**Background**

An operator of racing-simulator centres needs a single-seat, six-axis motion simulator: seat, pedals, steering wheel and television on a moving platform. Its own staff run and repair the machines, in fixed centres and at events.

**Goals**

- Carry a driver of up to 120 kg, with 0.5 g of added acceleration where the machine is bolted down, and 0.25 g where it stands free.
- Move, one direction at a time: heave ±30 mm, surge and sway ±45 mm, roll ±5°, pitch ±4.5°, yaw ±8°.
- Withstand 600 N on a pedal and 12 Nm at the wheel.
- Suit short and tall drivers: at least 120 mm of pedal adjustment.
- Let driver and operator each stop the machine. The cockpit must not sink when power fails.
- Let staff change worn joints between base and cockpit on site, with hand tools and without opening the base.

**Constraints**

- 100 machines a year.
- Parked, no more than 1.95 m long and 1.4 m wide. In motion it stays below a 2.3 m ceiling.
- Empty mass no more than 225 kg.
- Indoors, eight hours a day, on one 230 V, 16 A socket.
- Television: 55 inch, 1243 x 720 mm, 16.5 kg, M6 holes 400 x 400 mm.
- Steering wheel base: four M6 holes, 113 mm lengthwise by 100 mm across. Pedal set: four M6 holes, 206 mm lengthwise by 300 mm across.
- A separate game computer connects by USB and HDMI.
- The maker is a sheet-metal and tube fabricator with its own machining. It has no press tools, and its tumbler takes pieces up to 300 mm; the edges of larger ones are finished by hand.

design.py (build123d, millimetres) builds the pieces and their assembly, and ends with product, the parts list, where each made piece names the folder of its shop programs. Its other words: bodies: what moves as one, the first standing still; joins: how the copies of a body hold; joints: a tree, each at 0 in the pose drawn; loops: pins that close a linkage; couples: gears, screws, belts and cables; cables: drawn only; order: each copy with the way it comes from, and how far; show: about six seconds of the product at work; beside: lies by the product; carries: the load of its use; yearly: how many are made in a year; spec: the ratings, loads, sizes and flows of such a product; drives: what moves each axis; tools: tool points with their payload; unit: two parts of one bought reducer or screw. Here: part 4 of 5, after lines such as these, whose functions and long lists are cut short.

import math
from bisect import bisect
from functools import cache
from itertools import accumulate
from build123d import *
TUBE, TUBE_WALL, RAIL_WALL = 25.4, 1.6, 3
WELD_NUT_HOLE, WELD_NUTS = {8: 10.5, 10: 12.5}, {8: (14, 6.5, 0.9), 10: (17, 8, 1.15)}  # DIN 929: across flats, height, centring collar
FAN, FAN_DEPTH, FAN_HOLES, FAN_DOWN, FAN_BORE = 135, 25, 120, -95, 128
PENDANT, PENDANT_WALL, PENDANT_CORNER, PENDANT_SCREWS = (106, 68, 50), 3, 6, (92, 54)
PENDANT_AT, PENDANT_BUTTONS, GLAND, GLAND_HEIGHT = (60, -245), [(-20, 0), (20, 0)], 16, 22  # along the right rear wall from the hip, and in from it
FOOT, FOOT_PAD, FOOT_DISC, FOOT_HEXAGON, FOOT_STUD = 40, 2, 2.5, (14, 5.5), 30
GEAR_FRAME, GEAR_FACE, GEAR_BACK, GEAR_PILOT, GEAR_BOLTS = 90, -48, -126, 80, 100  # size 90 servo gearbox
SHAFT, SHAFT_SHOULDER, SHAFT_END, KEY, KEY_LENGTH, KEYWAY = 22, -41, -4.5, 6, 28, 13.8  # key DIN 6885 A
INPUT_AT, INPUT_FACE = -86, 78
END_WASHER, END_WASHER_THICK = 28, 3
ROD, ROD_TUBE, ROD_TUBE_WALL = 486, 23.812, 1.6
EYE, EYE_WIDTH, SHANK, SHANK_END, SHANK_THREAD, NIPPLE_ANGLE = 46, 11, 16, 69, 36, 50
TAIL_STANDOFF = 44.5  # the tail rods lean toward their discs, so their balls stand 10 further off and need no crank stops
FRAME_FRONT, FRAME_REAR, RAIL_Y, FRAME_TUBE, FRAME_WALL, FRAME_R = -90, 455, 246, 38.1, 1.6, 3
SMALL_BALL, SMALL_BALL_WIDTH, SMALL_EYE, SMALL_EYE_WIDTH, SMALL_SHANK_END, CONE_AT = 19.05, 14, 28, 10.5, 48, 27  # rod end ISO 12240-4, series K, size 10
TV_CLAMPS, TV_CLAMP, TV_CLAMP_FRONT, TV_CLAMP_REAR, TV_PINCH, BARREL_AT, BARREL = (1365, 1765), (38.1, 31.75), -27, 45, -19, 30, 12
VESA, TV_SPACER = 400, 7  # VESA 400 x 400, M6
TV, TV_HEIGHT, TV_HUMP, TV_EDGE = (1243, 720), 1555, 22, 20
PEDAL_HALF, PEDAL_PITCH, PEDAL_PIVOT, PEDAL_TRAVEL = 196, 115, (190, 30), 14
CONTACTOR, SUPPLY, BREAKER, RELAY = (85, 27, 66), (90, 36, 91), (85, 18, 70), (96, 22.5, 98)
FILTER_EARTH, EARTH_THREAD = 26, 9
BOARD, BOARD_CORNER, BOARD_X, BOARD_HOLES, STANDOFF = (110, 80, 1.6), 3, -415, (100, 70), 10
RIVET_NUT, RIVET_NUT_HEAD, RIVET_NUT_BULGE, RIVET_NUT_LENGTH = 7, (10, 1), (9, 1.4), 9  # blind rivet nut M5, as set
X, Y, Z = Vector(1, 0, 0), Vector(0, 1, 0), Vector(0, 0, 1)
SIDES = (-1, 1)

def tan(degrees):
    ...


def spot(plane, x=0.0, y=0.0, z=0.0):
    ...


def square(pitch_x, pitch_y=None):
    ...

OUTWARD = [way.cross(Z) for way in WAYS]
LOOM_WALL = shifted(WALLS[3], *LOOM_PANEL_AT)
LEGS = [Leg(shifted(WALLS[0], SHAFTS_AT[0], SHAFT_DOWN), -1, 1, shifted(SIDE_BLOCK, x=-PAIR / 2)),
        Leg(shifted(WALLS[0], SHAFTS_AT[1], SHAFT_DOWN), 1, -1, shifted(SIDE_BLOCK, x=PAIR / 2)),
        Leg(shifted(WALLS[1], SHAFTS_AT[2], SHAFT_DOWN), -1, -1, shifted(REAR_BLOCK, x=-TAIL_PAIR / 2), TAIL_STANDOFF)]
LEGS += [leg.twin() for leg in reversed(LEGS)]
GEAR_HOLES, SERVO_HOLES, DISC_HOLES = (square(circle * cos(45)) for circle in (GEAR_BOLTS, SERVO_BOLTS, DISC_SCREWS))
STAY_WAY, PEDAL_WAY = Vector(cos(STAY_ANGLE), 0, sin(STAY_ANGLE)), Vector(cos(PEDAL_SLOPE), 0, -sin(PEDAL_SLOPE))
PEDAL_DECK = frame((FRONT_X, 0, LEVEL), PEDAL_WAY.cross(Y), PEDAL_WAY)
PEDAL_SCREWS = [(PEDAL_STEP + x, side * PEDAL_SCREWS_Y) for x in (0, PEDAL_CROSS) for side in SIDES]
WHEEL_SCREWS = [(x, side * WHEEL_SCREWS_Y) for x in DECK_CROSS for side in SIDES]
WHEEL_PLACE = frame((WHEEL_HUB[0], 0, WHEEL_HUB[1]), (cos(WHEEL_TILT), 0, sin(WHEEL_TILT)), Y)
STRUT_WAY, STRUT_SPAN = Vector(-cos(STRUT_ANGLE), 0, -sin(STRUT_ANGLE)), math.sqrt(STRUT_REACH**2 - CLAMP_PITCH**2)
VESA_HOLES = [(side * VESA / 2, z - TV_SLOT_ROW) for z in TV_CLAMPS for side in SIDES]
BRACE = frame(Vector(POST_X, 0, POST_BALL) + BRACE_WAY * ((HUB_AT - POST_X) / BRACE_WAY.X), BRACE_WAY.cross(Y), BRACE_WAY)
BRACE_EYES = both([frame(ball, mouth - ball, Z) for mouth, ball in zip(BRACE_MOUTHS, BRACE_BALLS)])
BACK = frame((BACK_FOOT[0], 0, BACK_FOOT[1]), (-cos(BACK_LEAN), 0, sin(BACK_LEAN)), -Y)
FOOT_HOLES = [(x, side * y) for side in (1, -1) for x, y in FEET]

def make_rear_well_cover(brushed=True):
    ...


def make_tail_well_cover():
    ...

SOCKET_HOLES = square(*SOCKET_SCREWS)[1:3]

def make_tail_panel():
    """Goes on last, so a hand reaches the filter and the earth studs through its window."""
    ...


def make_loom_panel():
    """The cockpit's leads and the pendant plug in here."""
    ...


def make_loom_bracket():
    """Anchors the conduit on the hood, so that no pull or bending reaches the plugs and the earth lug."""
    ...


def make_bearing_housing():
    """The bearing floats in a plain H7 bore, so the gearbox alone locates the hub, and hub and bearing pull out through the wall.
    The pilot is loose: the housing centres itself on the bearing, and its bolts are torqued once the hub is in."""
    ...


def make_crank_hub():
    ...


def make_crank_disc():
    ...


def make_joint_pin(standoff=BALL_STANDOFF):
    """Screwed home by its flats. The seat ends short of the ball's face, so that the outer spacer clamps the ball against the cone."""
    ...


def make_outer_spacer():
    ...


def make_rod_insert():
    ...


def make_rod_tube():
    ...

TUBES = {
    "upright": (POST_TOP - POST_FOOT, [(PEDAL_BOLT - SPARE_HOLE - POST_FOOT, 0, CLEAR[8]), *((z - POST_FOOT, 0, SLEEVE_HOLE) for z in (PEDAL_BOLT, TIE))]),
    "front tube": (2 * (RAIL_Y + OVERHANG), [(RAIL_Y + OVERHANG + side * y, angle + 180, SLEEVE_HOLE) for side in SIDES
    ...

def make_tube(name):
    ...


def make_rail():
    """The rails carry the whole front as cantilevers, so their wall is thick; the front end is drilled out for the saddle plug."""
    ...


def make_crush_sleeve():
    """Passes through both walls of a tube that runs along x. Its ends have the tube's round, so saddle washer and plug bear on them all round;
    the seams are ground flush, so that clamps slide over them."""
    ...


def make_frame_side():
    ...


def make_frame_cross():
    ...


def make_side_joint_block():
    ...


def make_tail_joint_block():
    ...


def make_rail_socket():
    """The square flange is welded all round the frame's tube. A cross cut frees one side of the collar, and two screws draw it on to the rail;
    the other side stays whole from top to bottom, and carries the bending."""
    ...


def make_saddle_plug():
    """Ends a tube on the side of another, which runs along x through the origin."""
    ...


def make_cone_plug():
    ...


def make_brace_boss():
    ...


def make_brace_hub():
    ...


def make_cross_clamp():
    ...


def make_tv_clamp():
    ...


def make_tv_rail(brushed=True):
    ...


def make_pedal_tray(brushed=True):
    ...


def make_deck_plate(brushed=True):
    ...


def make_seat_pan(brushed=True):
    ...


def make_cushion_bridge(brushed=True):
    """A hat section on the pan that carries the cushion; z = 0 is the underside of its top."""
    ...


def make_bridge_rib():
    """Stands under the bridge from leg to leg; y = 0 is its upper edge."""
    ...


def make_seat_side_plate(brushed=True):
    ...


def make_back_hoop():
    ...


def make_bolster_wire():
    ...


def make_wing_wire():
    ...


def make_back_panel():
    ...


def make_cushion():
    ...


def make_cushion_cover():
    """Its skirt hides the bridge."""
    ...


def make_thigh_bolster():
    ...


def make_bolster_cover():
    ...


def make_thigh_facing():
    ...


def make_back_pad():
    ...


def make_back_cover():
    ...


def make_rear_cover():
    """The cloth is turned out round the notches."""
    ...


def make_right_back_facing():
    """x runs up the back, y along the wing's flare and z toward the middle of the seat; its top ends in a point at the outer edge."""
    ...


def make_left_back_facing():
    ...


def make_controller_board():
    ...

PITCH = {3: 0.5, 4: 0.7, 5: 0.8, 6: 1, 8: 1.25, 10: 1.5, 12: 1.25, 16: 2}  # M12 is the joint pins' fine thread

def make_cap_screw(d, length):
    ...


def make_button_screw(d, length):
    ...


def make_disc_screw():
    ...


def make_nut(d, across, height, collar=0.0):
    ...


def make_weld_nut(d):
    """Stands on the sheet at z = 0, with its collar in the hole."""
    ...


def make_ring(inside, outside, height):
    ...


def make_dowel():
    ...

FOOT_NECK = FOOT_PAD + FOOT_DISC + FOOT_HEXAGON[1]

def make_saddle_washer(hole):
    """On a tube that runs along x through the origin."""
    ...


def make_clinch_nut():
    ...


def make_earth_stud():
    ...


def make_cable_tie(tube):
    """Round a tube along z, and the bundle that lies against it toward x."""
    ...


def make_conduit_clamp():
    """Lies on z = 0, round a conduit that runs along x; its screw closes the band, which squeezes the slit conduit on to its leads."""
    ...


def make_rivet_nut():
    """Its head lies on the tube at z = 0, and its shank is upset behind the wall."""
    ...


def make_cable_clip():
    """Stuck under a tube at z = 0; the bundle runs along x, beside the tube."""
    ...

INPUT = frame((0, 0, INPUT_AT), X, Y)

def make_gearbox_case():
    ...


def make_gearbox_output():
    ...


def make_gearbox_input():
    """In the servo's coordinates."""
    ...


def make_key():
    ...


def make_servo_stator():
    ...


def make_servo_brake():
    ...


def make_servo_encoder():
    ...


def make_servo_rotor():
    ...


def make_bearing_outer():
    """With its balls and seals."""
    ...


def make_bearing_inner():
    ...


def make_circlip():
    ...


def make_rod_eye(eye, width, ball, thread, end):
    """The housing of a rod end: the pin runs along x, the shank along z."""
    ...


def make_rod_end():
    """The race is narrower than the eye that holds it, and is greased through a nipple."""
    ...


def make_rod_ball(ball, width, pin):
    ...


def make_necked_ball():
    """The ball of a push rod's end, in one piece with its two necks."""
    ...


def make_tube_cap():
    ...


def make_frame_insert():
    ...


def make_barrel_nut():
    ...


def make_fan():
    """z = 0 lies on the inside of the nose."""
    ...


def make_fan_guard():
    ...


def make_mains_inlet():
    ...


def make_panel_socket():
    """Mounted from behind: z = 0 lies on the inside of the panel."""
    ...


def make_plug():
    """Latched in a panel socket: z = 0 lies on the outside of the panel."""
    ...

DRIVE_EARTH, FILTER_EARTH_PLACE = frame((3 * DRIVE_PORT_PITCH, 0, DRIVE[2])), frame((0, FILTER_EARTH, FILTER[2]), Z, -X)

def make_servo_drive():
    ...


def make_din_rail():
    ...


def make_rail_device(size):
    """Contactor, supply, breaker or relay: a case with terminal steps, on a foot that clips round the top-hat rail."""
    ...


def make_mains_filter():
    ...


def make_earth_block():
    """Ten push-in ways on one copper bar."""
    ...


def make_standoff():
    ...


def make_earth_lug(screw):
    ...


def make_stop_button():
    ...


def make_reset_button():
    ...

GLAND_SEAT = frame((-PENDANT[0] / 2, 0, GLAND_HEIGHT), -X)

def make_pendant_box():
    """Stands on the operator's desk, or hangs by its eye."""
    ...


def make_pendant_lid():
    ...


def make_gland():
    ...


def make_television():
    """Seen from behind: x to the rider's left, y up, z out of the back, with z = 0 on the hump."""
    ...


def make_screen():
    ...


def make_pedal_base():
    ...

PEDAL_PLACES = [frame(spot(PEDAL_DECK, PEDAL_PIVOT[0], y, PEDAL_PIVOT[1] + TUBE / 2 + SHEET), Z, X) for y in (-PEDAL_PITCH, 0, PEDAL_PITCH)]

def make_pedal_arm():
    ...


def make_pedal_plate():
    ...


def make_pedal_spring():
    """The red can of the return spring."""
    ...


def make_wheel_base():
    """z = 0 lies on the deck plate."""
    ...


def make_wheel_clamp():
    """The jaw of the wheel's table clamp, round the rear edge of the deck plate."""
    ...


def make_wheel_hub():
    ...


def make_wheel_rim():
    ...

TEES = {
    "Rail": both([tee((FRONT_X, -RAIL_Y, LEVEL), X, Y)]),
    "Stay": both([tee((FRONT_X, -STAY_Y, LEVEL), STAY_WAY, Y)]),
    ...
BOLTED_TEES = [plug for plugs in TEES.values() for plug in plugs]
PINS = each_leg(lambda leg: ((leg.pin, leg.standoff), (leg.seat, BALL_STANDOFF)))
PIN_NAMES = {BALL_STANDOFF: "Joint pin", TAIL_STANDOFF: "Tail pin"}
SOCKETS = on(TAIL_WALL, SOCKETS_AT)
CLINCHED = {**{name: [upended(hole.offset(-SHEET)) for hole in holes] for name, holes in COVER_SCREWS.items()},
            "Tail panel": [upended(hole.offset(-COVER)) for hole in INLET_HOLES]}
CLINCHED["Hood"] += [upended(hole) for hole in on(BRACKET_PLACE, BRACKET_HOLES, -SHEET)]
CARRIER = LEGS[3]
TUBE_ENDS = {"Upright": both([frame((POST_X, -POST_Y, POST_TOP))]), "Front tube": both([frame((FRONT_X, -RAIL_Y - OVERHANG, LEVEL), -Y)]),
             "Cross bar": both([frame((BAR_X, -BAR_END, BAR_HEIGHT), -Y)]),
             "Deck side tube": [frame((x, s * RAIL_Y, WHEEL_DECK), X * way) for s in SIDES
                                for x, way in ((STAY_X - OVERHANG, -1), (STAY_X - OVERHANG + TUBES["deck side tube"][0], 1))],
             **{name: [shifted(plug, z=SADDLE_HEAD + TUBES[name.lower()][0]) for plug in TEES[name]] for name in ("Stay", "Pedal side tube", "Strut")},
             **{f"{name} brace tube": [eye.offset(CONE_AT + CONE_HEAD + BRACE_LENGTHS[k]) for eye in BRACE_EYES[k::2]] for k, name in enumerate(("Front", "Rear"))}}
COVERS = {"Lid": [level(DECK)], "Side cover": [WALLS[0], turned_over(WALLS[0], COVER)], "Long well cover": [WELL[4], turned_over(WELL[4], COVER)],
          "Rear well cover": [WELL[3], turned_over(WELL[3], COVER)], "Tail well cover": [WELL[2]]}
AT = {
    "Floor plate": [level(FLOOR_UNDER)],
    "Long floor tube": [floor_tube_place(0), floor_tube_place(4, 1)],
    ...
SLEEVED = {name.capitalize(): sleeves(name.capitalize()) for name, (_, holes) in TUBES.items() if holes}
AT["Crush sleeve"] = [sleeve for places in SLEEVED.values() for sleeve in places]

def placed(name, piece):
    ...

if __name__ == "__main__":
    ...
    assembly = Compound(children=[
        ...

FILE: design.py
        *placed("Rear well cover", make_rear_well_cover()),  # Rear well cover
        *placed("Tail well cover", make_tail_well_cover()),  # Tail well cover
        *placed("Tail panel", make_tail_panel()),  # Tail panel
        *placed("Loom panel", make_loom_panel()),  # Loom panel
        *placed("Cover screw", make_button_screw(4, 8)),  # Cover screw
        *placed("Clinch nut", make_clinch_nut()),  # Clinch nut
        *placed("Fan", make_fan()),  # Fan
        *placed("Fan guard", make_fan_guard()),  # Fan guard
        *placed("Fan screw", make_button_screw(4, 16)),  # Fan screw
        *placed("Mains inlet", make_mains_inlet()),  # Mains inlet
        *placed("Inlet screw", make_button_screw(4, 8)),  # Inlet screw
        *placed("USB socket", make_panel_socket()),  # USB socket
        *placed("Video socket", make_panel_socket()),  # Video socket
        *placed("Mains outlet", make_panel_socket()),  # Mains outlet
        *placed("Stop socket", make_panel_socket()),  # Stop socket
        *placed("Pendant socket", make_panel_socket()),  # Pendant socket
        *placed("Socket screw", make_button_screw(3, 8)),  # Socket screw
        *placed("USB plug", make_plug()),  # USB plug
        *placed("Video plug", make_plug()),  # Video plug
        *placed("Stop plug", make_plug()),  # Stop plug
        *placed("Mains plug", make_plug()),  # Mains plug
        *placed("Pendant plug", make_plug()),  # Pendant plug
        *placed("Loom bracket", make_loom_bracket()),  # Loom bracket
        *placed("Bracket screw", make_button_screw(4, 10)),  # Bracket screw
        *placed("Conduit clamp", make_conduit_clamp()),  # Conduit clamp
        *placed("Conduit screw", make_button_screw(5, 6)),  # Conduit screw
        *placed("Pendant box", make_pendant_box()),  # Pendant box
        *placed("Pendant lid", make_pendant_lid()),  # Pendant lid
        *placed("Pendant screw", make_button_screw(4, 12)),  # Pendant screw
        *placed("Pendant gland", make_gland()),  # Pendant gland
        *placed("Pendant stop button", make_stop_button()),  # Pendant stop button
        *placed("Reset button", make_reset_button()),  # Reset button
        *placed("Button nut", make_nut(22, 28, 6)),  # Button nut
        *placed("Servo drive", make_servo_drive()),  # Servo drive
        *placed("Drive screw", make_button_screw(4, 8)),  # Drive screw
        *placed("Top hat rail", make_din_rail()),  # Top hat rail
        *placed("Power supply", make_rail_device(SUPPLY)),  # Power supply
        *placed("Contactor", make_rail_device(CONTACTOR)),  # Contactor
        *placed("Residual current breaker", make_rail_device(BREAKER)),  # Residual current breaker
        *placed("Safety relay", make_rail_device(RELAY)),  # Safety relay
        *placed("Mains filter", make_mains_filter()),  # Mains filter
        *placed("Earth terminal block", make_earth_block()),  # Earth terminal block
        *placed("Block screw", make_button_screw(4, 8)),  # Block screw
        *placed("Unit earth lug", make_earth_lug(4)),  # Unit earth lug
        *placed("Earth screw", make_button_screw(4, 8)),  # Earth screw
        *placed("Rail screw", make_button_screw(4, 6)),  # Rail screw
        *placed("Standoff", make_standoff()),  # Standoff
        *placed("Controller board", make_controller_board()),  # Controller board
        *placed("Board screw", make_button_screw(3, 6)),  # Board screw
        *placed("Earth stud", make_earth_stud()),  # Earth stud
        *placed("Base earth lug", make_earth_lug(5)),  # Base earth lug
        *placed("Earth nut", make_nut(5, 8, 4.7, 1.5)),  # Earth nut
        *placed("Gearbox case", make_gearbox_case()),  # Gearbox case
        *placed("Gearbox input", make_gearbox_input()),  # Gearbox input
        *placed("Servo stator", make_servo_stator()),  # Servo stator
        *placed("Servo brake", make_servo_brake()),  # Servo brake
        *placed("Servo encoder", make_servo_encoder()),  # Servo encoder
        *placed("Servo rotor", make_servo_rotor()),  # Servo rotor
        *placed("Servo screw", make_cap_screw(5, 16)),  # Servo screw
        *placed("Key", make_key()),  # Key
        *placed("Bearing housing", make_bearing_housing()),  # Bearing housing
        *placed("Bearing outer ring", make_bearing_outer()),  # Bearing outer ring
        *placed("Bearing inner ring", make_bearing_inner()),  # Bearing inner ring
        *placed("Circlip", make_circlip()),  # Circlip
        *placed("Housing bolt", make_cap_screw(8, 30)),  # Housing bolt
        *placed("Gearbox output", make_gearbox_output()),  # Gearbox output
        *placed("Crank hub", make_crank_hub()),  # Crank hub
        *placed("Crank disc", make_crank_disc()),  # Crank disc
        *placed("End washer", make_ring(8.4, END_WASHER, END_WASHER_THICK)),  # End washer
        *placed("End bolt", make_cap_screw(8, 20)),  # End bolt
        *placed("Dowel", make_dowel()),  # Dowel
        *placed("Disc screw", make_disc_screw()),  # Disc screw
        *placed("Joint pin", make_joint_pin()),  # Joint pin
        *placed("Tail pin", make_joint_pin(TAIL_STANDOFF)),  # Tail pin
        *placed("Rod end ball", make_necked_ball()),  # Rod end ball
        *placed("Outer spacer", make_outer_spacer()),  # Outer spacer
        *placed("Joint bolt", make_cap_screw(8, 20)),  # Joint bolt
        *placed("Rod end", make_rod_end()),  # Rod end
        *placed("Jam nut", make_nut(SHANK, 24, 8)),  # Jam nut
        *placed("Rod insert", make_rod_insert()),  # Rod insert
        *placed("Rod tube", make_rod_tube()),  # Rod tube
        *placed("Frame side", make_frame_side()),  # Frame side
        *placed("Frame cross", make_frame_cross()),  # Frame cross
        *placed("Side joint block", make_side_joint_block()),  # Side joint block
        *placed("Tail joint block", make_tail_joint_block()),  # Tail joint block
        *placed("Rail socket", make_rail_socket()),  # Rail socket
        *placed("Collar screw", make_cap_screw(6, 20)),  # Collar screw
        *placed("Brace boss", make_brace_boss()),  # Brace boss
        *placed("Frame insert", make_frame_insert()),  # Frame insert
        *placed("Cockpit earth lug", make_earth_lug(8)),  # Cockpit earth lug
        *placed("Frame screw", make_button_screw(8, 16)),  # Frame screw

        *placed("Rail", make_rail()),  # Rail
        *placed("Stay", make_tube("stay")),  # Stay
        *placed("Pedal side tube", make_tube("pedal side tube")),  # Pedal side tube
        *placed("Strut", make_tube("strut")),  # Strut
        *placed("Pedal cross tube", make_tube("pedal cross tube")),  # Pedal cross tube
        *placed("Deck cross tube", make_tube("deck cross tube")),  # Deck cross tube
        *placed("Strut cross tube", make_tube("strut cross tube")),  # Strut cross tube
        *placed("Top tie", make_tube("top tie")),  # Top tie
        *placed("Upright", make_tube("upright")),  # Upright
        *placed("Front tube", make_tube("front tube")),  # Front tube
        *placed("Deck side tube", make_tube("deck side tube")),  # Deck side tube
        *placed("Cross bar", make_tube("cross bar")),  # Cross bar
        *placed("Saddle plug", make_saddle_plug()),  # Saddle plug
        *placed("Saddle bolt", make_button_screw(8, 40)),  # Saddle bolt
        *placed("Saddle washer", make_saddle_washer(8.4)),  # Saddle washer
        *placed("Lap bolt", make_cap_screw(8, 70)),  # Lap bolt
        *placed("Lap nut", make_nut(8, 13, 6.8, 2.4)),  # Lap nut
        *placed("Tube cap", make_tube_cap()),  # Tube cap
        *placed("Cross clamp", make_cross_clamp()),  # Cross clamp
        *placed("Pinch screw", make_cap_screw(6, 25)),  # Pinch screw
        *placed("Brace hub", make_brace_hub()),  # Brace hub
        *placed("Front brace tube", make_tube("front brace tube")),  # Front brace tube
        *placed("Rear brace tube", make_tube("rear brace tube")),  # Rear brace tube
        *placed("Cone plug", make_cone_plug()),  # Cone plug
        *placed("Brace end", make_rod_eye(SMALL_EYE, SMALL_EYE_WIDTH, SMALL_BALL, 10, SMALL_SHANK_END)),  # Brace end
        *placed("Brace end ball", make_rod_ball(SMALL_BALL, SMALL_BALL_WIDTH, 10)),  # Brace end ball
        *placed("Brace nut", make_nut(10, 16, 5)),  # Brace nut
        *placed("Brace bolt", make_cap_screw(10, 30)),  # Brace bolt
        *placed("Pedal tray", make_pedal_tray()),  # Pedal tray
        *placed("Pedal base", make_pedal_base()),  # Pedal base
        *placed("Pedal arm", make_pedal_arm()),  # Pedal arm
        *placed("Pedal plate", make_pedal_plate()),  # Pedal plate
        *placed("Pedal spring", make_pedal_spring()),  # Pedal spring
        *placed("Deck plate", make_deck_plate()),  # Deck plate
        *placed("Wheel base", make_wheel_base()),  # Wheel base
        *placed("Wheel clamp", make_wheel_clamp()),  # Wheel clamp
        *placed("Wheel hub", make_wheel_hub()),  # Wheel hub
        *placed("Wheel rim", make_wheel_rim()),  # Wheel rim
        *placed("Pedal screw", make_button_screw(6, 12)),  # Pedal screw
        *placed("Wheel washer", make_saddle_washer(6.4)),  # Wheel washer
        *placed("Wheel screw", make_button_screw(6, 40)),  # Wheel screw
        *placed("Stop button", make_stop_button()),  # Stop button
        *placed("Stop nut", make_nut(22, 28, 6)),  # Stop nut
        *placed("Television clamp", make_tv_clamp()),  # Television clamp
        *placed("Barrel nut", make_barrel_nut()),  # Barrel nut
        *placed("Television rail", make_tv_rail()),  # Television rail
        *placed("Clamp bolt", make_button_screw(8, 25)),  # Clamp bolt
        *placed("Television spacer", make_ring(6.4, 16, TV_SPACER)),  # Television spacer
        *placed("Television screw", make_button_screw(6, 20)),  # Television screw
        *placed("Television", make_television()),  # Television
        *placed("Screen", make_screen()),  # Screen
        *placed("Seat pan", make_seat_pan()),  # Seat pan
        *placed("Cushion bridge", make_cushion_bridge()),  # Cushion bridge
        *placed("Bridge rib", make_bridge_rib()),  # Bridge rib
        *placed("Weld nut", make_weld_nut(8)),  # Weld nut
        *placed("Seat bolt", make_button_screw(8, 12)),  # Seat bolt
        *placed("Seat side plate", make_seat_side_plate()),  # Seat side plate
        *placed("Side plate screw", make_button_screw(8, 16)),  # Side plate screw
        *placed("Back hoop", make_back_hoop()),  # Back hoop
        *placed("Back panel", make_back_panel()),  # Back panel
        *placed("Wing wire", make_wing_wire()),  # Wing wire
        *placed("Back pad", make_back_pad()),  # Back pad
        *placed("Back cover", make_back_cover()),  # Back cover
        *placed("Rear cover", make_rear_cover()),  # Rear cover
        *placed("Cushion", make_cushion()),  # Cushion
        *placed("Cushion cover", make_cushion_cover()),  # Cushion cover
        *placed("Bolster wire", make_bolster_wire()),  # Bolster wire
        *placed("Thigh bolster", make_thigh_bolster()),  # Thigh bolster
        *placed("Bolster cover", make_bolster_cover()),  # Bolster cover
        *placed("Thigh facing", make_thigh_facing()),  # Thigh facing
        *placed("Rod tie", make_cable_tie(ROD_TUBE)),  # Rod tie
        *placed("Tube tie", make_cable_tie(TUBE)),  # Tube tie
        *placed("Rivet nut", make_rivet_nut()),  # Rivet nut
        *placed("Upper conduit screw", make_button_screw(5, 12)),  # Upper conduit screw
        *placed("Cable clip", make_cable_clip()),  # Cable clip
        *placed("Left back facing", make_left_back_facing()),  # Left back facing
        *placed("Right back facing", make_right_back_facing()),  # Right back facing
        *placed("Crush sleeve", make_crush_sleeve()),  # Crush sleeve
    ])


# ======================================================================================================================
# Pieces
# ======================================================================================================================
def copies(name, *numbers):
    return [f"{name}-{n}" for n in numbers or range(1, len(AT[name]) + 1)]


def made(material, finish, *names):
    return {name: {"folder": name.lower().replace(" ", "_"), "material": material, "finish": finish} for name in names}


def standard(size, finish, *names):
    return {name: {"bought": size, "finish": finish} for name in names}


def unit(title, finish, material, grams, *threads, **more):
    return {"bought": title, "finish": finish, "material": material, "grams": grams, **({"threads": [t for group in threads for t in group]} if threads else {}), **more}


def thread(d, start, end, on=Plane.XY, points=((0, 0),), male=False, pitch=None):
    return [{"male": male, "d": d, "pitch": pitch or PITCH[d], "from": spot(on, x, y, start), "to": spot(on, x, y, end)} for x, y in points]


def weld_nut_thread(d):
    _, height, collar = WELD_NUTS[d]
    return thread(d, -collar, height - collar)


S235, DC01, ALLOY = "mild steel S235", "steel DC01", "aluminium 6061-T6"
MATT, GLOSS, ZINC, BLACKENED, PLASTIC, RED = "#26262a paint", "#101012 paint", "zinc steel", "blackened steel", "black plastic", "#d8202f plastic"
GEARBOX = "right-angle hypoid gearbox with a helical first stage, size 90, 50:1, 120 Nm, with lip seals"
MOTOR = "AC servo motor 230 V 400 W, 3000 rpm, 1.27 Nm, with 24 V spring brake of 1.5 Nm and 17-bit multi-turn encoder"
BALL_BEARING = "sealed ball bearing 6008-2RS, 40 x 68 x 15"
ROD_END = "high-misalignment rod end, male M16, bore 12, one-piece necked ball 30 wide, tilt 40 degrees each way, steel on steel, with grease nipple"
BRACE_END = "rod end SA 10 T/K (ISO 12240-4, series K), male M10, bore 10"
DISPLAY, PEDALS, STEERING = "55 inch television 230 V 130 W", "pedal set with three sprung pedals, 5 V", "force-feedback steering wheel 230 V 60 W, with table clamps"
LEVELLING_FOOT = "levelling foot 40 with a bonded rubber pad, stud M10 x 30 on a hexagon of 14"
STOP = "latching emergency stop button 22 mm, two break contacts 24 V 3 A"
SOCKET_THREADS, BUTTON_THREAD = thread(3, 0, -6, points=SOCKET_HOLES), thread(22, -12, 0, male=True, pitch=1.5)

PIECES = {
    **made(S235, MATT, "Floor plate", "Long floor tube", "Rear floor tube", "Tail floor tube", "Front floor tube", "Nose rib", "Support plate", "Gusset",
           "Loom bracket", "Deck plate", "Television rail", "Seat side plate", "Back hoop", "Bolster wire", "Wing wire"),
    **made(DC01, MATT, "Hood", "Right long well wall", "Left long well wall", "Right rear well wall", "Left rear well wall", "Front well wall", "Tail well wall",
           *COVERS, "Tail panel", "Loom panel", "Seat pan", "Cushion bridge", "Bridge rib", "Back panel"),
    **made(DC01, GLOSS, "Pedal tray"),
    **made(S235, GLOSS, *(name.capitalize() for name in TUBES), "Rod tube", "Rod insert", "Frame side", "Frame cross", "Side joint block", "Tail joint block",
           "Brace boss", "Brace hub", "Saddle plug", "Cone plug", "Crush sleeve"),
    **made("structural steel S355", GLOSS, "Rail", "Rail socket"),
    **made("steel C45", ZINC, "Crank hub", "Crank disc"),
    **made("alloy steel 42CrMo4", ZINC, "Joint pin", "Tail pin", "Outer spacer"),
    **made(ALLOY, "aluminium", "Bearing housing", "Cross clamp", "Television clamp"),
    **made("foam", "#18181a plastic", "Cushion", "Thigh bolster", "Back pad"),
    **made("fabric", "#18181a plastic", "Cushion cover", "Bolster cover", "Back cover", "Rear cover"),
    **made("leather", RED, "Thigh facing", "Left back facing", "Right back facing"),
    **made("FR4", "green plastic", "Controller board"),
    # Every screw that goes into a tapped hole on the gearboxes, cranks and cockpit has a locking patch (DIN 267-28), which the sizes don't name
    **standard("ISO7380 M3x6", ZINC, "Board screw"),
    **standard("ISO7380 M3x8", BLACKENED, "Socket screw"),
    **standard("ISO7380 M4x6", ZINC, "Hood screw", "Rail screw"),
    **standard("ISO7380 M4x8", ZINC, "Cover screw", "Inlet screw", "Drive screw", "Block screw", "Earth screw"),
    **standard("ISO7380 M4x10", ZINC, "Bracket screw"),
    **standard("ISO7380 M4x12", ZINC, "Pendant screw"),
    **standard("ISO7380 M4x16", ZINC, "Fan screw"),
    **standard("ISO7380 M5x6", ZINC, "Conduit screw"),
    **standard("ISO7380 M5x12", ZINC, "Upper conduit screw"),
    **standard("ISO7380 M6x12", ZINC, "Pedal screw"),
    **standard("ISO7380 M6x20", BLACKENED, "Television screw"),
    **standard("ISO7380 M6x40", ZINC, "Wheel screw"),
    **standard("ISO7380 M8x12", ZINC, "Seat bolt"),
    **standard("ISO7380 M8x16", ZINC, "Frame screw", "Side plate screw"),
    **standard("ISO7380 M8x25", ZINC, "Clamp bolt"),
    **standard("ISO7380 M8x40", ZINC, "Saddle bolt"),
    **standard("ISO4762 M5x16", BLACKENED, "Servo screw"),
    **standard("ISO4762 M6x20", ZINC, "Collar screw"),
    **standard("ISO4762 M6x25", ZINC, "Pinch screw"),
    **standard("ISO4762 M8x20", BLACKENED, "End bolt"),
    **standard("ISO4762 M8x20", ZINC, "Joint bolt"),
    **standard("ISO4762 M8x30", BLACKENED, "Housing bolt"),
    **standard("ISO4762 M8x70", ZINC, "Lap bolt"),
    **standard("ISO4762 M10x30", ZINC, "Brace bolt"),
    **standard("ISO10642 M6x20", ZINC, "Disc screw"),
    **standard("ISO4035 M10", ZINC, "Brace nut", "Foot lock nut"),
    **standard("ISO4035 M16", ZINC, "Jam nut"),
    **standard("ISO7040 M8", ZINC, "Lap nut"),
    **standard("ISO7040 M5", ZINC, "Earth nut"),
    **standard("CLINCH M4", ZINC, "Clinch nut"),
    **standard("STUD M5x12", ZINC, "Earth stud"),
    **standard("ISO2338 6x14", "steel", "Dowel"),
    **standard("GLAND M16", PLASTIC, "Pendant gland"),
    "Saddle washer": unit("saddle washer M8, 18 across, for 25.4 tube", BLACKENED, "steel", 4),
    "Wheel washer": unit("saddle washer M6, 18 across, for 25.4 tube", BLACKENED, "steel", 4),
    "Foot weld nut": unit("hexagon weld nut DIN 929 M10", MATT, S235, 10, weld_nut_thread(10)),
    "Foot": unit(LEVELLING_FOOT, ZINC, "steel", 48, thread(10, FOOT_NECK + FOOT_STUD, FOOT_NECK, male=True)),
    "Foot pad": unit(LEVELLING_FOOT, "black rubber", "rubber NBR", 3),
    "Gearbox case": unit(GEARBOX, "aluminium", "aluminium", 3600, thread(8, GEAR_FACE, GEAR_FACE - 18, points=GEAR_HOLES),
                         thread(5, INPUT_FACE, INPUT_FACE - 12, INPUT, SERVO_HOLES)),
    "Gearbox output": unit(GEARBOX, "steel", "hardened steel", 900, thread(8, SHAFT_END, SHAFT_END - 22)),
    "Gearbox input": unit(GEARBOX, "steel", "hardened steel", 100),
    "Servo stator": unit(MOTOR, GLOSS, "aluminium", 850),
    "Servo brake": unit(MOTOR, GLOSS, "steel", 400),
    "Servo encoder": unit(MOTOR, PLASTIC, "PA6", 100),
    "Servo rotor": unit(MOTOR, "steel", "steel", 400),
    "Key": unit("parallel key DIN 6885 A 6 x 6 x 28", "steel", "steel", 8),
    "Bearing outer ring": unit(BALL_BEARING, "steel", "bearing steel 100Cr6", 125),
    "Bearing inner ring": unit(BALL_BEARING, "steel", "bearing steel 100Cr6", 65),
    "Circlip": unit("external circlip DIN 471 40 x 1.75", BLACKENED, "spring steel", 6, flexible=True),
    "End washer": unit("shaft end washer 8.4 x 28 x 3", BLACKENED, "steel", 13),
    "Rod end": unit(ROD_END, ZINC, "steel", 145, thread(SHANK, SHANK_END, SHANK_END - SHANK_THREAD, male=True)),
    "Rod end ball": unit(ROD_END, "chrome", "bearing steel 100Cr6", 105),
    "Brace end": unit(BRACE_END, ZINC, "steel", 45, thread(10, SMALL_SHANK_END, SMALL_EYE / 2 + 3, male=True)),
    "Brace end ball": unit(BRACE_END, "chrome", "bearing steel 100Cr6", 17),
    "Tube cap": unit("ribbed plug for 25.4 x 1.6 tube", PLASTIC, "LDPE", 2, flexible=True),
    "Frame insert": unit("weld-in threaded insert M8 for 38.1 x 1.6 square tube", GLOSS, S235, 210, thread(8, 3, -20)),
    "Barrel nut": unit("cross dowel M8, 12 x 30", ZINC, "steel", 22, thread(8, BARREL / 2, -BARREL / 2)),
    "Weld nut": unit("hexagon weld nut DIN 929 M8", GLOSS, S235, 6, weld_nut_thread(8)),
    "Television spacer": unit("spacer 6.4 x 16 x 7", PLASTIC, "PA6", 1),
    "Standoff": unit("hexagon standoff M3 x 10, male and female", "brass", "brass", 2, thread(3, 0, -4.5, male=True), thread(3, STANDOFF, STANDOFF - 7)),
    "Base earth lug": unit("ring terminal M5, 2.5 mm2", "tin", "copper", 2),
    "Unit earth lug": unit("ring terminal M4, 2.5 mm2", "tin", "copper", 1),
    "Earth terminal block": unit("push-in earth terminal block, ten ways of 4 mm2, 32 A, with fixing flanges", "green plastic", "copper", 40),
    "Conduit clamp": unit("rubber-lined cable clamp (P-clip) DIN 3016-1, 18 x 15", ZINC, "steel", 14),
    "Rivet nut": unit("blind rivet nut M5, flat head, knurled shank of 7, grip 0.5 to 3", ZINC, "steel", 2,
                      thread(5, -FRAME_WALL - RIVET_NUT_BULGE[1], -RIVET_NUT_LENGTH), set=True),
    "Cockpit earth lug": unit("ring terminal M8, 2.5 mm2", "tin", "copper", 3),
    "Rod tie": unit("cable tie 4.8 x 200", PLASTIC, "PA6", 1, flexible=True),
    "Tube tie": unit("cable tie 4.8 x 200", PLASTIC, "PA6", 1, flexible=True),
    "Cable clip": unit("self-adhesive cable clip for a conduit of 18", PLASTIC, "PA6", 2),
    "Fan": unit("fan 135 x 25, 24 V 4 W", PLASTIC, "PBT", 170, thread(4, 0, -FAN_DEPTH, points=square(FAN_HOLES))),
    "Fan guard": unit("wire finger guard for a 135 fan", "chrome", "steel", 60),
    "Mains inlet": unit("mains inlet IEC C20, 250 V 16 A, with two-pole switch and circuit breaker", PLASTIC, "PA6", 70),
    "USB socket": unit("D-type panel socket, USB B", PLASTIC, "zinc", 25, SOCKET_THREADS),
    "Video socket": unit("D-type panel socket, HDMI", PLASTIC, "zinc", 25, SOCKET_THREADS),
    "Mains outlet": unit("D-type locking mains outlet, three poles, 250 V 16 A", "grey plastic", "PA6", 20, SOCKET_THREADS),
    "Stop socket": unit("D-type locking panel socket, four poles, 50 V 10 A", PLASTIC, "zinc", 25, SOCKET_THREADS),
    "Pendant socket": unit("D-type locking panel socket, six poles, 50 V 7.5 A", PLASTIC, "zinc", 25, SOCKET_THREADS),
    "Pendant plug": unit("locking plug, six poles, 50 V 7.5 A, with cable grip", PLASTIC, "zinc", 25),
    "Pendant box": unit("control station box for two buttons, 106 x 68 x 50, with hanging eye", "dark grey plastic", "PC", 90,
                        thread(4, PENDANT[2], PENDANT[2] - 12, points=square(*PENDANT_SCREWS)), thread(GLAND, 0, -8, GLAND_SEAT, pitch=1.5)),
    "Pendant lid": unit("control station lid, 106 x 68, with two holes of 22", "yellow plastic", "PC", 25),
    "USB plug": unit("USB plug with a latching shell", PLASTIC, "zinc", 25),
    "Video plug": unit("HDMI plug with a latching shell", PLASTIC, "zinc", 25),
    "Stop plug": unit("locking plug, four poles, 50 V 10 A, with cable grip", PLASTIC, "zinc", 25),
    "Mains plug": unit("locking mains plug, three poles, 250 V 16 A, with cable grip", "grey plastic", "PA6", 25),
    "Servo drive": unit("servo drive 230 V 400 W, 2.8 A, 8.4 A peak, RS-485, with brake output and built-in braking resistor 100 ohm 40 W", "dark grey plastic", "aluminium", 800,
                        thread(4, 0, -EARTH_THREAD, DRIVE_EARTH)),
    "Top hat rail": unit("top-hat rail TS 35 x 7.5, 150 long", ZINC, "steel", 50),
    "Power supply": unit("rail power supply 230 V to 24 V 3.8 A 92 W", "grey plastic", "PC", 300),
    "Contactor": unit("rail contactor, two poles 230 V 25 A, with mirror contact, coil 24 V", "grey plastic", "PA6", 180),
    "Residual current breaker": unit("rail residual current circuit breaker (RCBO), 230 V 6 A, 30 mA", "grey plastic", "PA6", 120),
    "Safety relay": unit("two-channel safety relay 24 V with monitored reset and feedback loop, contacts 6 A", "yellow plastic", "PA6", 180),
    "Mains filter": unit("mains filter 250 V 16 A", "tin", "steel", 180, thread(4, 0, -EARTH_THREAD, FILTER_EARTH_PLACE)),
    **{name: unit(STOP, RED, "PA6", 55, BUTTON_THREAD) for name in ("Stop button", "Pendant stop button")},
    "Reset button": unit("flush push button 22 mm, one make contact 24 V 3 A", "blue plastic", "PA6", 35, BUTTON_THREAD),
    **{name: unit("fixing nut M22 x 1.5", PLASTIC, "PA6", 4, thread(22, 0, 6, pitch=1.5)) for name in ("Stop nut", "Button nut")},
    "Television": unit(DISPLAY, "#141518 plastic", "ABS", 12000, thread(6, 0, -14, points=[(x, z - TV_HEIGHT) for x, z in VESA_HOLES])),
    "Screen": unit(DISPLAY, "#05060a plastic", "glass", 4500),
    "Pedal base": unit(PEDALS, PLASTIC, "ABS", 2200, thread(6, 0, 16, points=PEDAL_SCREWS)),
    "Pedal arm": unit(PEDALS, "steel", "steel", 200),
    "Pedal plate": unit(PEDALS, PLASTIC, "ABS", 70),
    "Pedal spring": unit(PEDALS, RED, "ABS", 40),
    "Wheel base": unit(STEERING, PLASTIC, "ABS", 2300, thread(6, 0, 16, points=WHEEL_SCREWS)),
    "Wheel clamp": unit(STEERING, PLASTIC, "PA6", 40),
    "Wheel hub": unit(STEERING, "aluminium", "aluminium", 450),
    "Wheel rim": unit(STEERING, "black rubber", "PA6", 450),
}


# ======================================================================================================================
# Bodies, joints and joins
# ======================================================================================================================
AXES = range(1, 7)
LOWER, UPPER = 0, 1
CRANK_PARTS = ("Gearbox output", "Key", "Bearing inner ring", "Circlip", "Crank hub", "End washer", "End bolt", "Dowel", "Crank disc", "Disc screw")
PEDAL_PARTS = ("Pedal arm", "Pedal plate", "Pedal spring")
PEDAL_NAMES = ("clutch", "brake", "throttle")


def numbers(name, axis):
    """The numbers of a leg's copies of a piece."""
    count = len(AT[name]) // len(LEGS)
    return range((axis - 1) * count + 1, axis * count + 1)


def of_leg(axis, *names):
    return [f"{name}-{n}" for name in names for n in numbers(name, axis)]


def pin_parts(axis, end):
    """Pin, ball, outer spacer and bolt at one end of a rod."""
    n = numbers("Rod end ball", axis)[end]
    standoff = PINS[n - 1][1]
    k = sum(other == standoff for _, other in PINS[:n])
    return [f"{PIN_NAMES[standoff]}-{k}", f"Rod end ball-{n}", f"Outer spacer-{n}", f"Joint bolt-{n}"]


def share(places, name):
    """The numbers of the copies that one kind of piece takes, out of the places of all."""
    first = sum(len(places[other]) for other in list(places)[: list(places).index(name)])
    return range(first + 1, first + len(places[name]) + 1)


def plugs_of(name):
    """Each tube of a kind with the numbers of its saddle plugs."""
    own = [k + 1 for k, plug in enumerate(BOLTED_TEES) if any(plug is p for p in TEES[name])]
    count = len(own) // len(AT[name])
    return [own[k : k + count] for k in range(0, len(own), count)]


NAMES = list(AT)
HOOP_PLUGS = range(len(BOLTED_TEES) + 1, len(AT["Saddle plug"]) + 1)
ON_COCKPIT = [name for name in NAMES[NAMES.index("Frame side") :] if name not in (*PEDAL_PARTS, "Wheel hub", "Wheel rim", "Rod tie")]
BODIES = {
    "base": ["Floor plate-1"],
    **{f"rotor {i}": of_leg(i, "Servo rotor", "Gearbox input") for i in AXES},
    **{f"crank {i}": of_leg(i, *CRANK_PARTS) + pin_parts(i, LOWER) for i in AXES},
    **{f"rod {i}": of_leg(i, "Rod tube", "Rod insert", "Jam nut", "Rod end") + copies("Rod tie") * (leg is CARRIER) for i, leg in zip(AXES, LEGS)},
    "cockpit": [*(c for name in ON_COCKPIT for c in copies(name)), *(c for i in AXES for c in pin_parts(i, UPPER)), "Conduit clamp-3"],
    "wheel": ["Wheel hub-1", "Wheel rim-1"],
    **{pedal: [f"{name}-{k}" for name in PEDAL_PARTS] for k, pedal in enumerate(PEDAL_NAMES, 1)},
}

# Crank angles count from level, and a positive one raises the pin. The side rods lean 30 degrees, so their dead centres lie at -62 and 120,
# and the controller works between them. The cockpit is drawn parked, 30 under its level neutral; from there it heaves 34 each way,
# rolls 5.9, pitches +6.9 and -5.4, yaws 10 degrees, and is allowed 50 of surge and sway; less of each when they come together.
# The controller holds the cockpit's acceleration to 0.3 g while the base stands free (it would lift a foot at 0.44 g), and to 0.5 g once it is anchored.
SIDE_RANGE, TAIL_RANGE = (-90, 120), (-90, 90)
RANGES = [SIDE_RANGE, SIDE_RANGE, TAIL_RANGE, TAIL_RANGE, SIDE_RANGE, SIDE_RANGE]
LEADING = 3  # this rod leads to the cockpit; the other five close loops
JOINTS = [
    *({"name": f"axis {i}", "type": "hinge", "on": "base", "moves": f"crank {i}", "at": leg.shaft.origin, "axis": leg.shaft.z_dir * leg.crank_way,
       "range": [round(end - leg.angle, 1) for end in ends]} for i, leg, ends in zip(AXES, LEGS, RANGES)),
    *({"name": f"motor {i}", "type": "hinge", "on": "base", "moves": f"rotor {i}", "at": leg.servo.origin, "axis": leg.servo.z_dir} for i, leg in zip(AXES, LEGS)),
    {"name": f"lower ball {LEADING}", "type": "ball", "on": f"crank {LEADING}", "moves": f"rod {LEADING}",
     "at": LEGS[LEADING - 1].foot, "axis": LEGS[LEADING - 1].shaft.z_dir},
    {"name": f"upper ball {LEADING}", "type": "ball", "on": f"rod {LEADING}", "moves": "cockpit", "at": LEGS[LEADING - 1].top, "axis": LEGS[LEADING - 1].seat.z_dir},
    *({"name": f"upper ball {i}", "type": "ball", "on": "cockpit", "moves": f"rod {i}", "at": leg.top, "axis": leg.seat.z_dir}
      for i, leg in zip(AXES, LEGS) if i != LEADING),
    {"name": "steering", "type": "hinge", "on": "cockpit", "moves": "wheel", "at": WHEEL_PLACE.origin,
     "axis": WHEEL_PLACE.z_dir, "holds_by": ["Wheel base-1", "Wheel hub-1"]},
    *({"name": pedal, "type": "hinge", "on": "cockpit", "moves": pedal, "at": place.origin, "axis": -Y, "range": [0, PEDAL_TRAVEL], "holds_by": ["Pedal base-1", arm]}
      for pedal, place, arm in zip(PEDAL_NAMES, PEDAL_PLACES, copies("Pedal arm"))),
]
LOOPS = [{"between": [f"rod {i}", f"crank {i}"], "type": "ball", "at": leg.foot, "axis": leg.shaft.z_dir} for i, leg in zip(AXES, LEGS) if i != LEADING]


def joined(how, firsts, seconds):
    """Pairs two lists of copies; a single copy pairs with each of the others."""
    firsts, seconds = ([c] if isinstance(c, str) else c for c in (firsts, seconds))
    count = max(len(firsts), len(seconds))
    return [[firsts[k * len(firsts) // count], seconds[k * len(seconds) // count], how] for k in range(count)]


FLOOR_TUBES = ["Long floor tube-1", "Rear floor tube-1", "Tail floor tube-1", "Rear floor tube-2", "Long floor tube-2", "Front floor tube-1"]
WELL_WALLS = [f"{name} well wall-1" for name in ("Left long", "Left rear", "Tail", "Right rear", "Right long", "Front")]
BRACE_TUBES = ["Front brace tube-1", "Rear brace tube-1", "Front brace tube-2", "Rear brace tube-2"]
RAIL_DEVICES = [c for name in ("Contactor", "Power supply", "Residual current breaker", "Safety relay") for c in copies(name)]
PLUGS = [c for name in ("USB", "Video", "Stop", "Pendant", "Mains") for c in copies(f"{name} plug")]
CAPPED = [f"{name}-{k * len(AT[name]) // len(ends) + 1}" for name, ends in TUBE_ENDS.items() for k in range(len(ends))]
JOINS = [
    # MIG fillets on the floor frame and the seat frame
    *joined("weld", FLOOR_TUBES, "Floor plate-1"),
    *joined("weld", FLOOR_TUBES, FLOOR_TUBES[1:] + FLOOR_TUBES[:1]),
    *joined("weld", copies("Support plate") + copies("Nose rib") + copies("Foot weld nut"), "Floor plate-1"),
    *joined("weld", copies("Support plate"), [FLOOR_TUBES[wall] for wall in (0, 0, 1, 3, 4, 4)]),
    *joined("weld", copies("Nose rib"), "Front floor tube-1"),
    *joined("weld", copies("Gusset"), copies("Support plate")),
    *joined("weld", copies("Gusset"), "Floor plate-1"),
    *(join for cross in copies("Frame cross") for join in joined("weld", cross, copies("Frame side"))),
    *(join for name in ("Side joint block", "Rail socket", "Brace boss") for join in joined("weld", copies(name), copies("Frame side"))),
    ["Tail joint block-1", "Frame cross-2", "weld"],
    # TIG on the hood, the tube ends, the cross brace and the seat
    *joined("weld", WELL_WALLS, "Hood-1"),
    *joined("weld", WELL_WALLS, WELL_WALLS[1:] + WELL_WALLS[:1]),
    *joined("weld", copies("Rod insert"), copies("Rod tube")),
    *(join for name in TEES for tube, plugs in zip(copies(name), plugs_of(name)) for join in joined("weld", copies("Saddle plug", *plugs), tube)),
    *(join for name in SLEEVED for join in joined("weld", copies("Crush sleeve", *share(SLEEVED, name)), copies(name))),
    *joined("weld", copies("Pedal side tube"), "Pedal tray-1"),
    *joined("weld", copies("Cone plug"), BRACE_TUBES + copies("Upright")),
    *joined("weld", BRACE_TUBES, "Brace hub-1"),
    *joined("weld", [*copies("Saddle plug", *HOOP_PLUGS), *copies("Wing wire"), "Back panel-1"], "Back hoop-1"),
    *joined("weld", [*copies("Weld nut"), *copies("Bolster wire"), "Cushion bridge-1"], "Seat pan-1"),
    *joined("weld", copies("Bridge rib"), "Cushion bridge-1"),
    *joined("weld", copies("Frame insert"), copies("Frame side")),
    *(join for name in CLINCHED for join in joined("press", copies("Clinch nut", *share(CLINCHED, name)), f"{name}-1")),
    *joined("press", copies("Earth stud"), ["Floor plate-1", "Hood-1", "Hood-1", "Tail panel-1", "Loom panel-1"]),
    *joined("press", copies("Dowel"), copies("Crank hub")),
    *joined("press", copies("Bearing inner ring"), copies("Crank hub")),
    *joined("press", copies("Tube cap"), CAPPED),
    ["Rivet nut-1", "Frame side-2", "stake"],
    *joined("clamp", copies("Cross clamp"), [*copies("Rail"), *copies("Deck side tube"), "Cross bar-1", "Cross bar-1", *copies("Strut")]),
    *joined("clamp", copies("Cross clamp"), [*copies("Upright") * 3, "Cross bar-1", "Cross bar-1"]),
    *joined("clamp", copies("Rail socket"), copies("Rail")),
    *joined("clamp", copies("Television clamp"), copies("Upright") * 2),
    *joined("snap", RAIL_DEVICES, "Top hat rail-1"),
    *joined("snap", PLUGS, ["USB socket-3", "Video socket-2", "Stop socket-1", "Pendant socket-1", *copies("Mains outlet")]),
    *joined("tie", copies("Rod tie"), "Rod tube-4"),
    *joined("tie", copies("Tube tie"), ["Rail-2", "Upright-2"]),
    *joined("glue", copies("Cable clip"), "Frame side-2"),
    ["Cushion-1", "Cushion bridge-1", "glue"],
    ["Back pad-1", "Back panel-1", "glue"],
    *joined("glue", copies("Thigh bolster"), "Seat pan-1"),
    *joined("glue", ["Cushion cover-1", *copies("Bolster cover"), "Back cover-1"], ["Cushion-1", *copies("Thigh bolster"), "Back pad-1"]),
    *joined("sew", copies("Thigh facing"), copies("Bolster cover")),
    *joined("sew", ["Left back facing-1", "Right back facing-1", "Rear cover-1"], "Back cover-1"),
]


# ======================================================================================================================
# Order of assembly
# ======================================================================================================================
def put(what, way=None, travel=40):
    return {"put": [what] if isinstance(what, str) else what, **({"from": Vector(way).normalized(), "travel": travel} if way is not None else {})}


def along(name, *which, travel=40, sense=1):
    """Copies come in along their own z; those that share a direction go in one step."""
    steps = {}
    for n in which or range(1, len(AT[name]) + 1):
        way = AT[name][n - 1].z_dir * sense
        steps.setdefault(tuple(round(v, 3) for v in way), put([], way, travel))["put"].append(f"{name}-{n}")
    return list(steps.values())


def aside(name, steps, way=None, travel=40, path=None):
    """A group is built on the bench, and then put in."""
    return [{"group": name, "steps": steps}, {"put": [f"@{name}"], "path": path} if path else put(f"@{name}", way, travel)]


def sleeves_of(name, k):
    own = share(SLEEVED, name) if name in SLEEVED else []
    count = len(own) // len(AT[name])
    return own[(k - 1) * count : k * count]


def plugged(name, k, way=None, travel=40):
    """A tube with its saddle plugs and its sleeves welded in."""
    plugs = along("Saddle plug", *plugs_of(name)[k - 1], sense=-1) if name in TEES else []
    own = sleeves_of(name, k)
    return aside(f"{name.lower()} {k}", [put(f"{name}-{k}"), *plugs, *(along("Crush sleeve", *own, travel=30) if own else [])], way, travel)


def clinched(name, way, travel=40):
    """A well wall with its nuts pressed in."""
    return aside(name.lower(), [put(f"{name}-1"), *along("Clinch nut", *share(CLINCHED, name), travel=10)], way, travel)


def brace_caps():
    """Through the hub's window, and into the tubes."""
    ends = list(enumerate(AT["Tube cap"], 1))[-len(BRACE_TUBES) :]
    window = AT["Brace hub"][0].y_dir * 60
    return [{"put": [f"Tube cap-{n}"], "path": [end.z_dir * 10, BRACE.origin - spot(end, z=7), window]} for n, end in ends]


def saddle_bolts(*names):
    which = [n for name in names for plugs in plugs_of(name) for n in plugs]
    return [*along("Saddle washer", *which, travel=15), *along("Saddle bolt", *which, travel=50)]


def pinch_screws(*clamps):
    return [step for n in clamps for k in (1, 0) for step in along("Pinch screw", 2 * n - k, travel=30)]


def lap_washers(joints, *places, travel=3):
    """Of a lap joint's four washers: 0 lies under the head, 1 and 2 between the tubes, 3 under the nut."""
    return along("Saddle washer", *(len(BOLTED_TEES) + 4 * (n - 1) + k + 1 for n in joints for k in places), travel=travel)


def lap_joints(*which):
    return [*lap_washers(which, 0), *along("Lap bolt", *which, travel=80), *along("Lap nut", *which, travel=20)]


def panel(name, fittings):
    return aside(name.lower(), [put(f"{name}-1"), *fittings], AT[name][0].z_dir, 60)


def earth_lug(n):
    return [*along("Base earth lug", n, travel=15), *along("Earth nut", n, travel=15)]


def rod_end(name, nut, n):
    return aside(f"{name.lower()} {n}", [put([f"{name}-{n}", f"{name} ball-{n}"]), *along(nut, n)], -AT[name][n - 1].z_dir)


def gearmotor(i, leg):
    n, inward = leg.shaft.z_dir, (Z * leg.shaft.z_dir.Z - leg.shaft.z_dir).normalized()
    drive = [put(of_leg(i, "Gearbox case", "Gearbox output", "Gearbox input")), *along("Key", i, travel=15),
             put(of_leg(i, "Servo stator", "Servo brake", "Servo encoder", "Servo rotor"), -leg.servo.z_dir),
             *along("Servo screw", *numbers("Servo screw", i), travel=150)]
    return [*aside(f"gearmotor {i}", drive, path=[-n * 8, inward * 44, *([leg.gearbox.x_dir * 90] if i in (3, 4) else []), leg.shaft.y_dir * 200]),
            put(f"Bearing housing-{i}", n, 60), *along("Housing bolt", *numbers("Housing bolt", i))]


def crank_and_rod(i, leg):
    ends, n, pin = numbers("Rod end", i), leg.shaft.z_dir, pin_parts(i, LOWER)[0]
    push_rod = [put(f"Rod tube-{i}"), *along("Rod insert", *ends, sense=-1), *(step for k in ends for step in rod_end("Rod end", "Jam nut", k))]
    hub = [put(f"Crank hub-{i}"), *along("Dowel", i), put(of_leg(i, "Bearing outer ring", "Bearing inner ring"), -n, 45), put(f"Circlip-{i}", -n)]
    return [*aside(f"hub {i}", hub, n, 60),
            *(step for name in ("End washer", "End bolt", "Crank disc", "Disc screw") for step in along(name, *numbers(name, i))),
            put(pin, n), *aside(f"push rod {i}", push_rod, n)]


def television_rail(k):
    pair = (2 * k - 1, 2 * k)
    barrels = [put(f"Barrel nut-{n}", Y * s) for n, s in zip(pair, SIDES)]
    return aside(f"television rail {k}", [put(f"Television rail-{k}"), put(copies("Television clamp", *pair), -X), *barrels, *along("Clamp bolt", *pair)], -X)


HOOD_STEPS = [
    put("Hood-1"), *along("Clinch nut", *share(CLINCHED, "Hood"), travel=10), *along("Earth stud", 2, 3, sense=-1),
    *(step for name in ("Tail", "Left rear", "Right rear") for step in clinched(f"{name} well wall", -Z, 200)),
    *(step for name, k in (("Left", 0), ("Right", 4)) for step in clinched(f"{name} long well wall", OUTWARD[k] - Z, 260)), put("Front well wall-1", -X),
    *earth_lug(2), *along("Fan", sense=-1), *along("Fan guard"), *along("Fan screw"),
]

TAIL_PANEL_STEPS = [
    *along("Clinch nut", *share(CLINCHED, "Tail panel"), travel=10), *along("Mains inlet"), *along("Inlet screw"),
    *along("USB socket", 1, 2, sense=-1), *along("Video socket", 1, sense=-1), *along("Socket screw", *range(1, 2 * len(SOCKETS) + 1)),
    *along("Earth stud", 4, sense=-1), *earth_lug(4),
]
LOOM_PANEL_STEPS = [
    *along("USB socket", 3, sense=-1), *along("Video socket", 2, sense=-1), *along("Mains outlet", sense=-1), *along("Stop socket", sense=-1),
    *along("Pendant socket", sense=-1), *along("Socket screw", *range(2 * len(SOCKETS) + 1, len(AT["Socket screw"]) + 1)), *along("Earth stud", 5, sense=-1),
]
PENDANT_STEPS = [
    put("Pendant box-1"), *along("Pendant gland"),
    *aside("pendant lid", [put("Pendant lid-1"), *along("Pendant stop button", travel=60), *along("Reset button", travel=60), *along("Button nut", travel=60)], Z, 60),
    *along("Pendant screw"),
]
CROSS_BAR_STEPS = [
    put("Cross bar-1"), *(put(f"Cross clamp-{n}", Y * s, 200) for n, s in zip((7, 8), SIDES)), *along("Pinch screw", 13, 15, travel=30),
    *(put(f"Cross clamp-{n}", Y * s, 200) for n, s in zip((5, 6), SIDES)),
]
WHEEL_DECK_STEPS = [
    *plugged("Deck side tube", 1), *plugged("Deck cross tube", 1, Y), *plugged("Strut cross tube", 1, Y), *plugged("Deck side tube", 2, Y),
    *plugged("Strut", 1, STRUT_WAY), *plugged("Strut", 2, STRUT_WAY), put(copies("Cross clamp", 3, 4), -X, 120),
    *saddle_bolts("Deck cross tube", "Strut cross tube", "Strut"),
    *aside("cross bar", CROSS_BAR_STEPS, STRUT_WAY, 120), *along("Pinch screw", 14, 16, travel=30),
]
PEDAL_FRAME_STEPS = [
    put("Pedal tray-1"), *(step for k in (1, 2) for step in plugged("Pedal side tube", k, -PEDAL_DECK.z_dir)),
    *plugged("Pedal cross tube", 1, PEDAL_WAY, 280), *plugged("Front tube", 1, -PEDAL_WAY), *saddle_bolts("Pedal cross tube", "Pedal side tube"),
    *(step for joint in (3, 4) for step in lap_washers((joint,), 2, 3, travel=30)),
    put(["Pedal base-1", *(c for name in PEDAL_PARTS for c in copies(name))], PEDAL_DECK.z_dir), *along("Pedal screw"),
]
LOWER_PINS = [(leg.shaft.z_dir, *pin_parts(i, LOWER)) for i, leg in zip(AXES, LEGS)]
UPPER_PINS = [(leg.seat.z_dir, *pin_parts(i, UPPER)) for i, leg in zip(AXES, LEGS)]
SEAT_FRAME_STEPS = [
    put("Frame cross-1"), *(put(f"Frame side-{k}", Y * s) for k, s in enumerate(SIDES, 1)), put("Frame cross-2", X),
    *along("Side joint block"), *along("Tail joint block"), *along("Rail socket", sense=-1), *along("Brace boss", sense=-1), *along("Frame insert"),
    *along("Rivet nut", travel=15), *along("Cockpit earth lug"), *along("Frame screw"), *(put(pin, way) for way, pin, *_ in UPPER_PINS),
]
# The rods, not yet bolted to the cranks, are held outward while the seat frame comes down, and are then brought on to its pins
HELD_OUT = {c: leg.shaft.z_dir * 50 for i, leg in zip(AXES, LEGS) for c in of_leg(i, "Rod tube", "Rod insert", "Jam nut", "Rod end", "Rod end ball")}
ORDER = [
    # Floor frame, drives and electrics
    put("Floor plate-1"), *(put(tube, Z) for tube in FLOOR_TUBES), put(copies("Nose rib"), Z),
    *(step for i, leg in zip(AXES, LEGS) for step in aside(f"bracket {i}", [put(f"Support plate-{i}"), put(of_leg(i, "Gusset"), leg.shaft.z_dir)], Z)),
    *along("Foot weld nut"), *along("Earth stud", 1, sense=-1),
    *(step for n in range(1, len(FOOT_HOLES) + 1) for step in aside(f"foot {n}", [put([f"Foot-{n}", f"Foot pad-{n}"]), put(f"Foot lock nut-{n}", Z)], -Z)),
    *(step for i in (3, 4, 1, 2, 5, 6) for step in gearmotor(i, LEGS[i - 1])),
    put("Top hat rail-1", Z), put("Mains filter-1", Z, 200), *along("Rail screw"),
    *(put(device, Z, 140) for device in RAIL_DEVICES),
    *along("Standoff"), *along("Controller board"), *along("Board screw"), *earth_lug(1),
    *along("Servo drive", travel=200), *along("Drive screw", travel=130),
    *along("Earth terminal block", travel=130), *along("Block screw"), *along("Unit earth lug"), *along("Earth screw"),
    # Hood
    *aside("hood", HOOD_STEPS, Z, 200),
    *along("Hood screw"), *(step for name in COVERS for step in (put(c, p.z_dir * (1 if k == 0 else -1)) for k, (c, p) in enumerate(zip(copies(name), AT[name])))),
    *panel("Tail panel", TAIL_PANEL_STEPS), *panel("Loom panel", LOOM_PANEL_STEPS), *along("Cover screw", travel=15),
    *along("Loom bracket"), *along("Bracket screw"),
    # Cranks, rods and the seat frame
    *(step for i, leg in zip(AXES, LEGS) for step in crank_and_rod(i, leg)),
    {"group": "seat frame", "steps": SEAT_FRAME_STEPS}, {**put("@seat frame", Z, 120), "aside": HELD_OUT},
    *(step for way, _, _, outer, bolt in LOWER_PINS + UPPER_PINS for step in (put(outer, way), put(bolt, way))),
    # Rails, uprights and the cross brace
    *plugged("Rail", 1, -X, 80), *plugged("Rail", 2, -X, 80), *along("Collar screw", travel=30), put(copies("Cross clamp", 1, 2), -X, 440),
    *aside("cross brace", [put("Brace hub-1"), *(put(tube, -eye.z_dir) for tube, eye in zip(BRACE_TUBES, BRACE_EYES)), *along("Cone plug", 1, 2, 3, 4, sense=-1),
                           *(step for k in range(1, 5) for step in rod_end("Brace end", "Brace nut", k)), *brace_caps()], path=[-Z * 12, -X * 1100]),
    *along("Brace bolt", 2, 4),
    *(step for k in (1, 2) for step in aside(f"post {k}", [*plugged("Upright", k), *along("Cone plug", 4 + k, sense=-1)], Z, 260)),
    *along("Brace bolt", 1, 3), *pinch_screws(1, 2),
    # Wheel deck, pedal frame and stays
    *aside("wheel deck", WHEEL_DECK_STEPS, Z, 1000),
    *pinch_screws(3, 4, 5, 6), *lap_washers((1, 2, 3, 4), 1),
    *aside("pedal frame", PEDAL_FRAME_STEPS, -X, 500), *saddle_bolts("Rail"), *lap_joints(3, 4),
    *(step for k in (1, 2) for step in aside(f"stay and washers {k}", [*plugged("Stay", k), *lap_washers((k,), 2, 3)], STAY_WAY)),
    *saddle_bolts("Stay"), *lap_joints(1, 2),
    # Controls
    *along("Deck plate"), put(["Wheel base-1", *copies("Wheel clamp"), "Wheel hub-1", "Wheel rim-1"], X, 260),
    *along("Wheel washer", travel=15), *along("Wheel screw", travel=50), *along("Stop button", travel=60), *along("Stop nut", travel=60),
    # Television
    *aside("television", [put(["Television-1", "Screen-1"]), *along("Television spacer"), *television_rail(1), *television_rail(2), *along("Television screw")], Z, 520),
    *pinch_screws(9, 10), *plugged("Top tie", 1, Z, 60), *saddle_bolts("Top tie"),
    *along("Tube cap", *range(1, len(CAPPED) - len(BRACE_TUBES) + 1), travel=20),
    # Seat
    *aside("seat base", [put("Seat pan-1"), *along("Weld nut", travel=15), *aside("bridge", [put("Cushion bridge-1"), put(copies("Bridge rib"), -Z, 70)], Z),
                         put(copies("Bolster wire"), Z)], Z),
    *along("Seat bolt", travel=60),
    *(put(f"Seat side plate-{k}", Y * s) for k, s in enumerate(SIDES, 1)),
    *aside("cushion", [put("Cushion-1"), put("Cushion cover-1", Z, 200)], Z, 120),
    *(step for k in (1, 2) for step in aside(f"bolster {k}", [
        put(f"Thigh bolster-{k}"), *aside(f"bolster cover {k}", [put(f"Bolster cover-{k}"), put(f"Thigh facing-{k}", (-1, 0, 2))], Z, 220)], Z, 220)),
    *aside("seat back", [put("Back hoop-1"), *along("Saddle plug", *HOOP_PLUGS), put(copies("Wing wire"), BACK.z_dir), *along("Back panel", sense=-1),
                         *along("Back pad", travel=130),
                         *aside("back cover", [put("Back cover-1"), put(["Left back facing-1", "Right back facing-1"], BACK.z_dir)], BACK.z_dir, 160),
                         *along("Rear cover", sense=-1, travel=60)], BACK.y_dir, 260),
    *along("Side plate screw"),
    # Cables
    put(PLUGS, LOOM_WALL.z_dir, 20), *earth_lug(3), *earth_lug(5), *along("Conduit clamp"), *along("Conduit screw"), *along("Upper conduit screw"),
    *aside("pendant", PENDANT_STEPS, Z), put(copies("Cable clip"), -Z, 20), {"put": copies("Rod tie") + copies("Tube tie"), "in_place": "tied"},
]


# ======================================================================================================================
# Cables
# ======================================================================================================================
LANE, LOW_LANE, BEND = 173, 161, 4  # heights of the two layers under the deck; bend radius in cable diameters
MAINS, SIGNAL, POWER, ENCODER, EARTH = "black rubber", "grey rubber", "orange rubber", "green rubber", "green-yellow rubber"


def cable(d, finish, points, bodies=None, radii=None):
    """A cable through corner points, each on the base unless bodies says otherwise; radii: of each corner, where a conduit sets them."""
    bodies = bodies or ["base"] * len(points)
    ways = [(b - a).normalized() for a, b in zip(points, points[1:])]
    runs = [(b - a).length for a, b in zip(points, points[1:])]
    cuts = [0, *(r * tan(a.get_angle(b) / 2) for a, b, r in zip(ways, ways[1:], (radii or [BEND * d] * len(points))[1:])), 0]
    room = [min(1, (run - 1) / max(a + b, 1)) for run, a, b in zip(runs, cuts, cuts[1:])]
    stations = [[bodies[0], points[0], ways[0]]]
    for k in range(1, len(points) - 1):
        cut = cuts[k] * min(room[k - 1], room[k])
        stations += [[bodies[k], points[k] - ways[k - 1] * cut, ways[k - 1]], [bodies[k], points[k] + ways[k] * cut, ways[k]]]
    return {"d": d, "finish": finish, "through": [*stations, [bodies[-1], points[-1], ways[-1]]]}
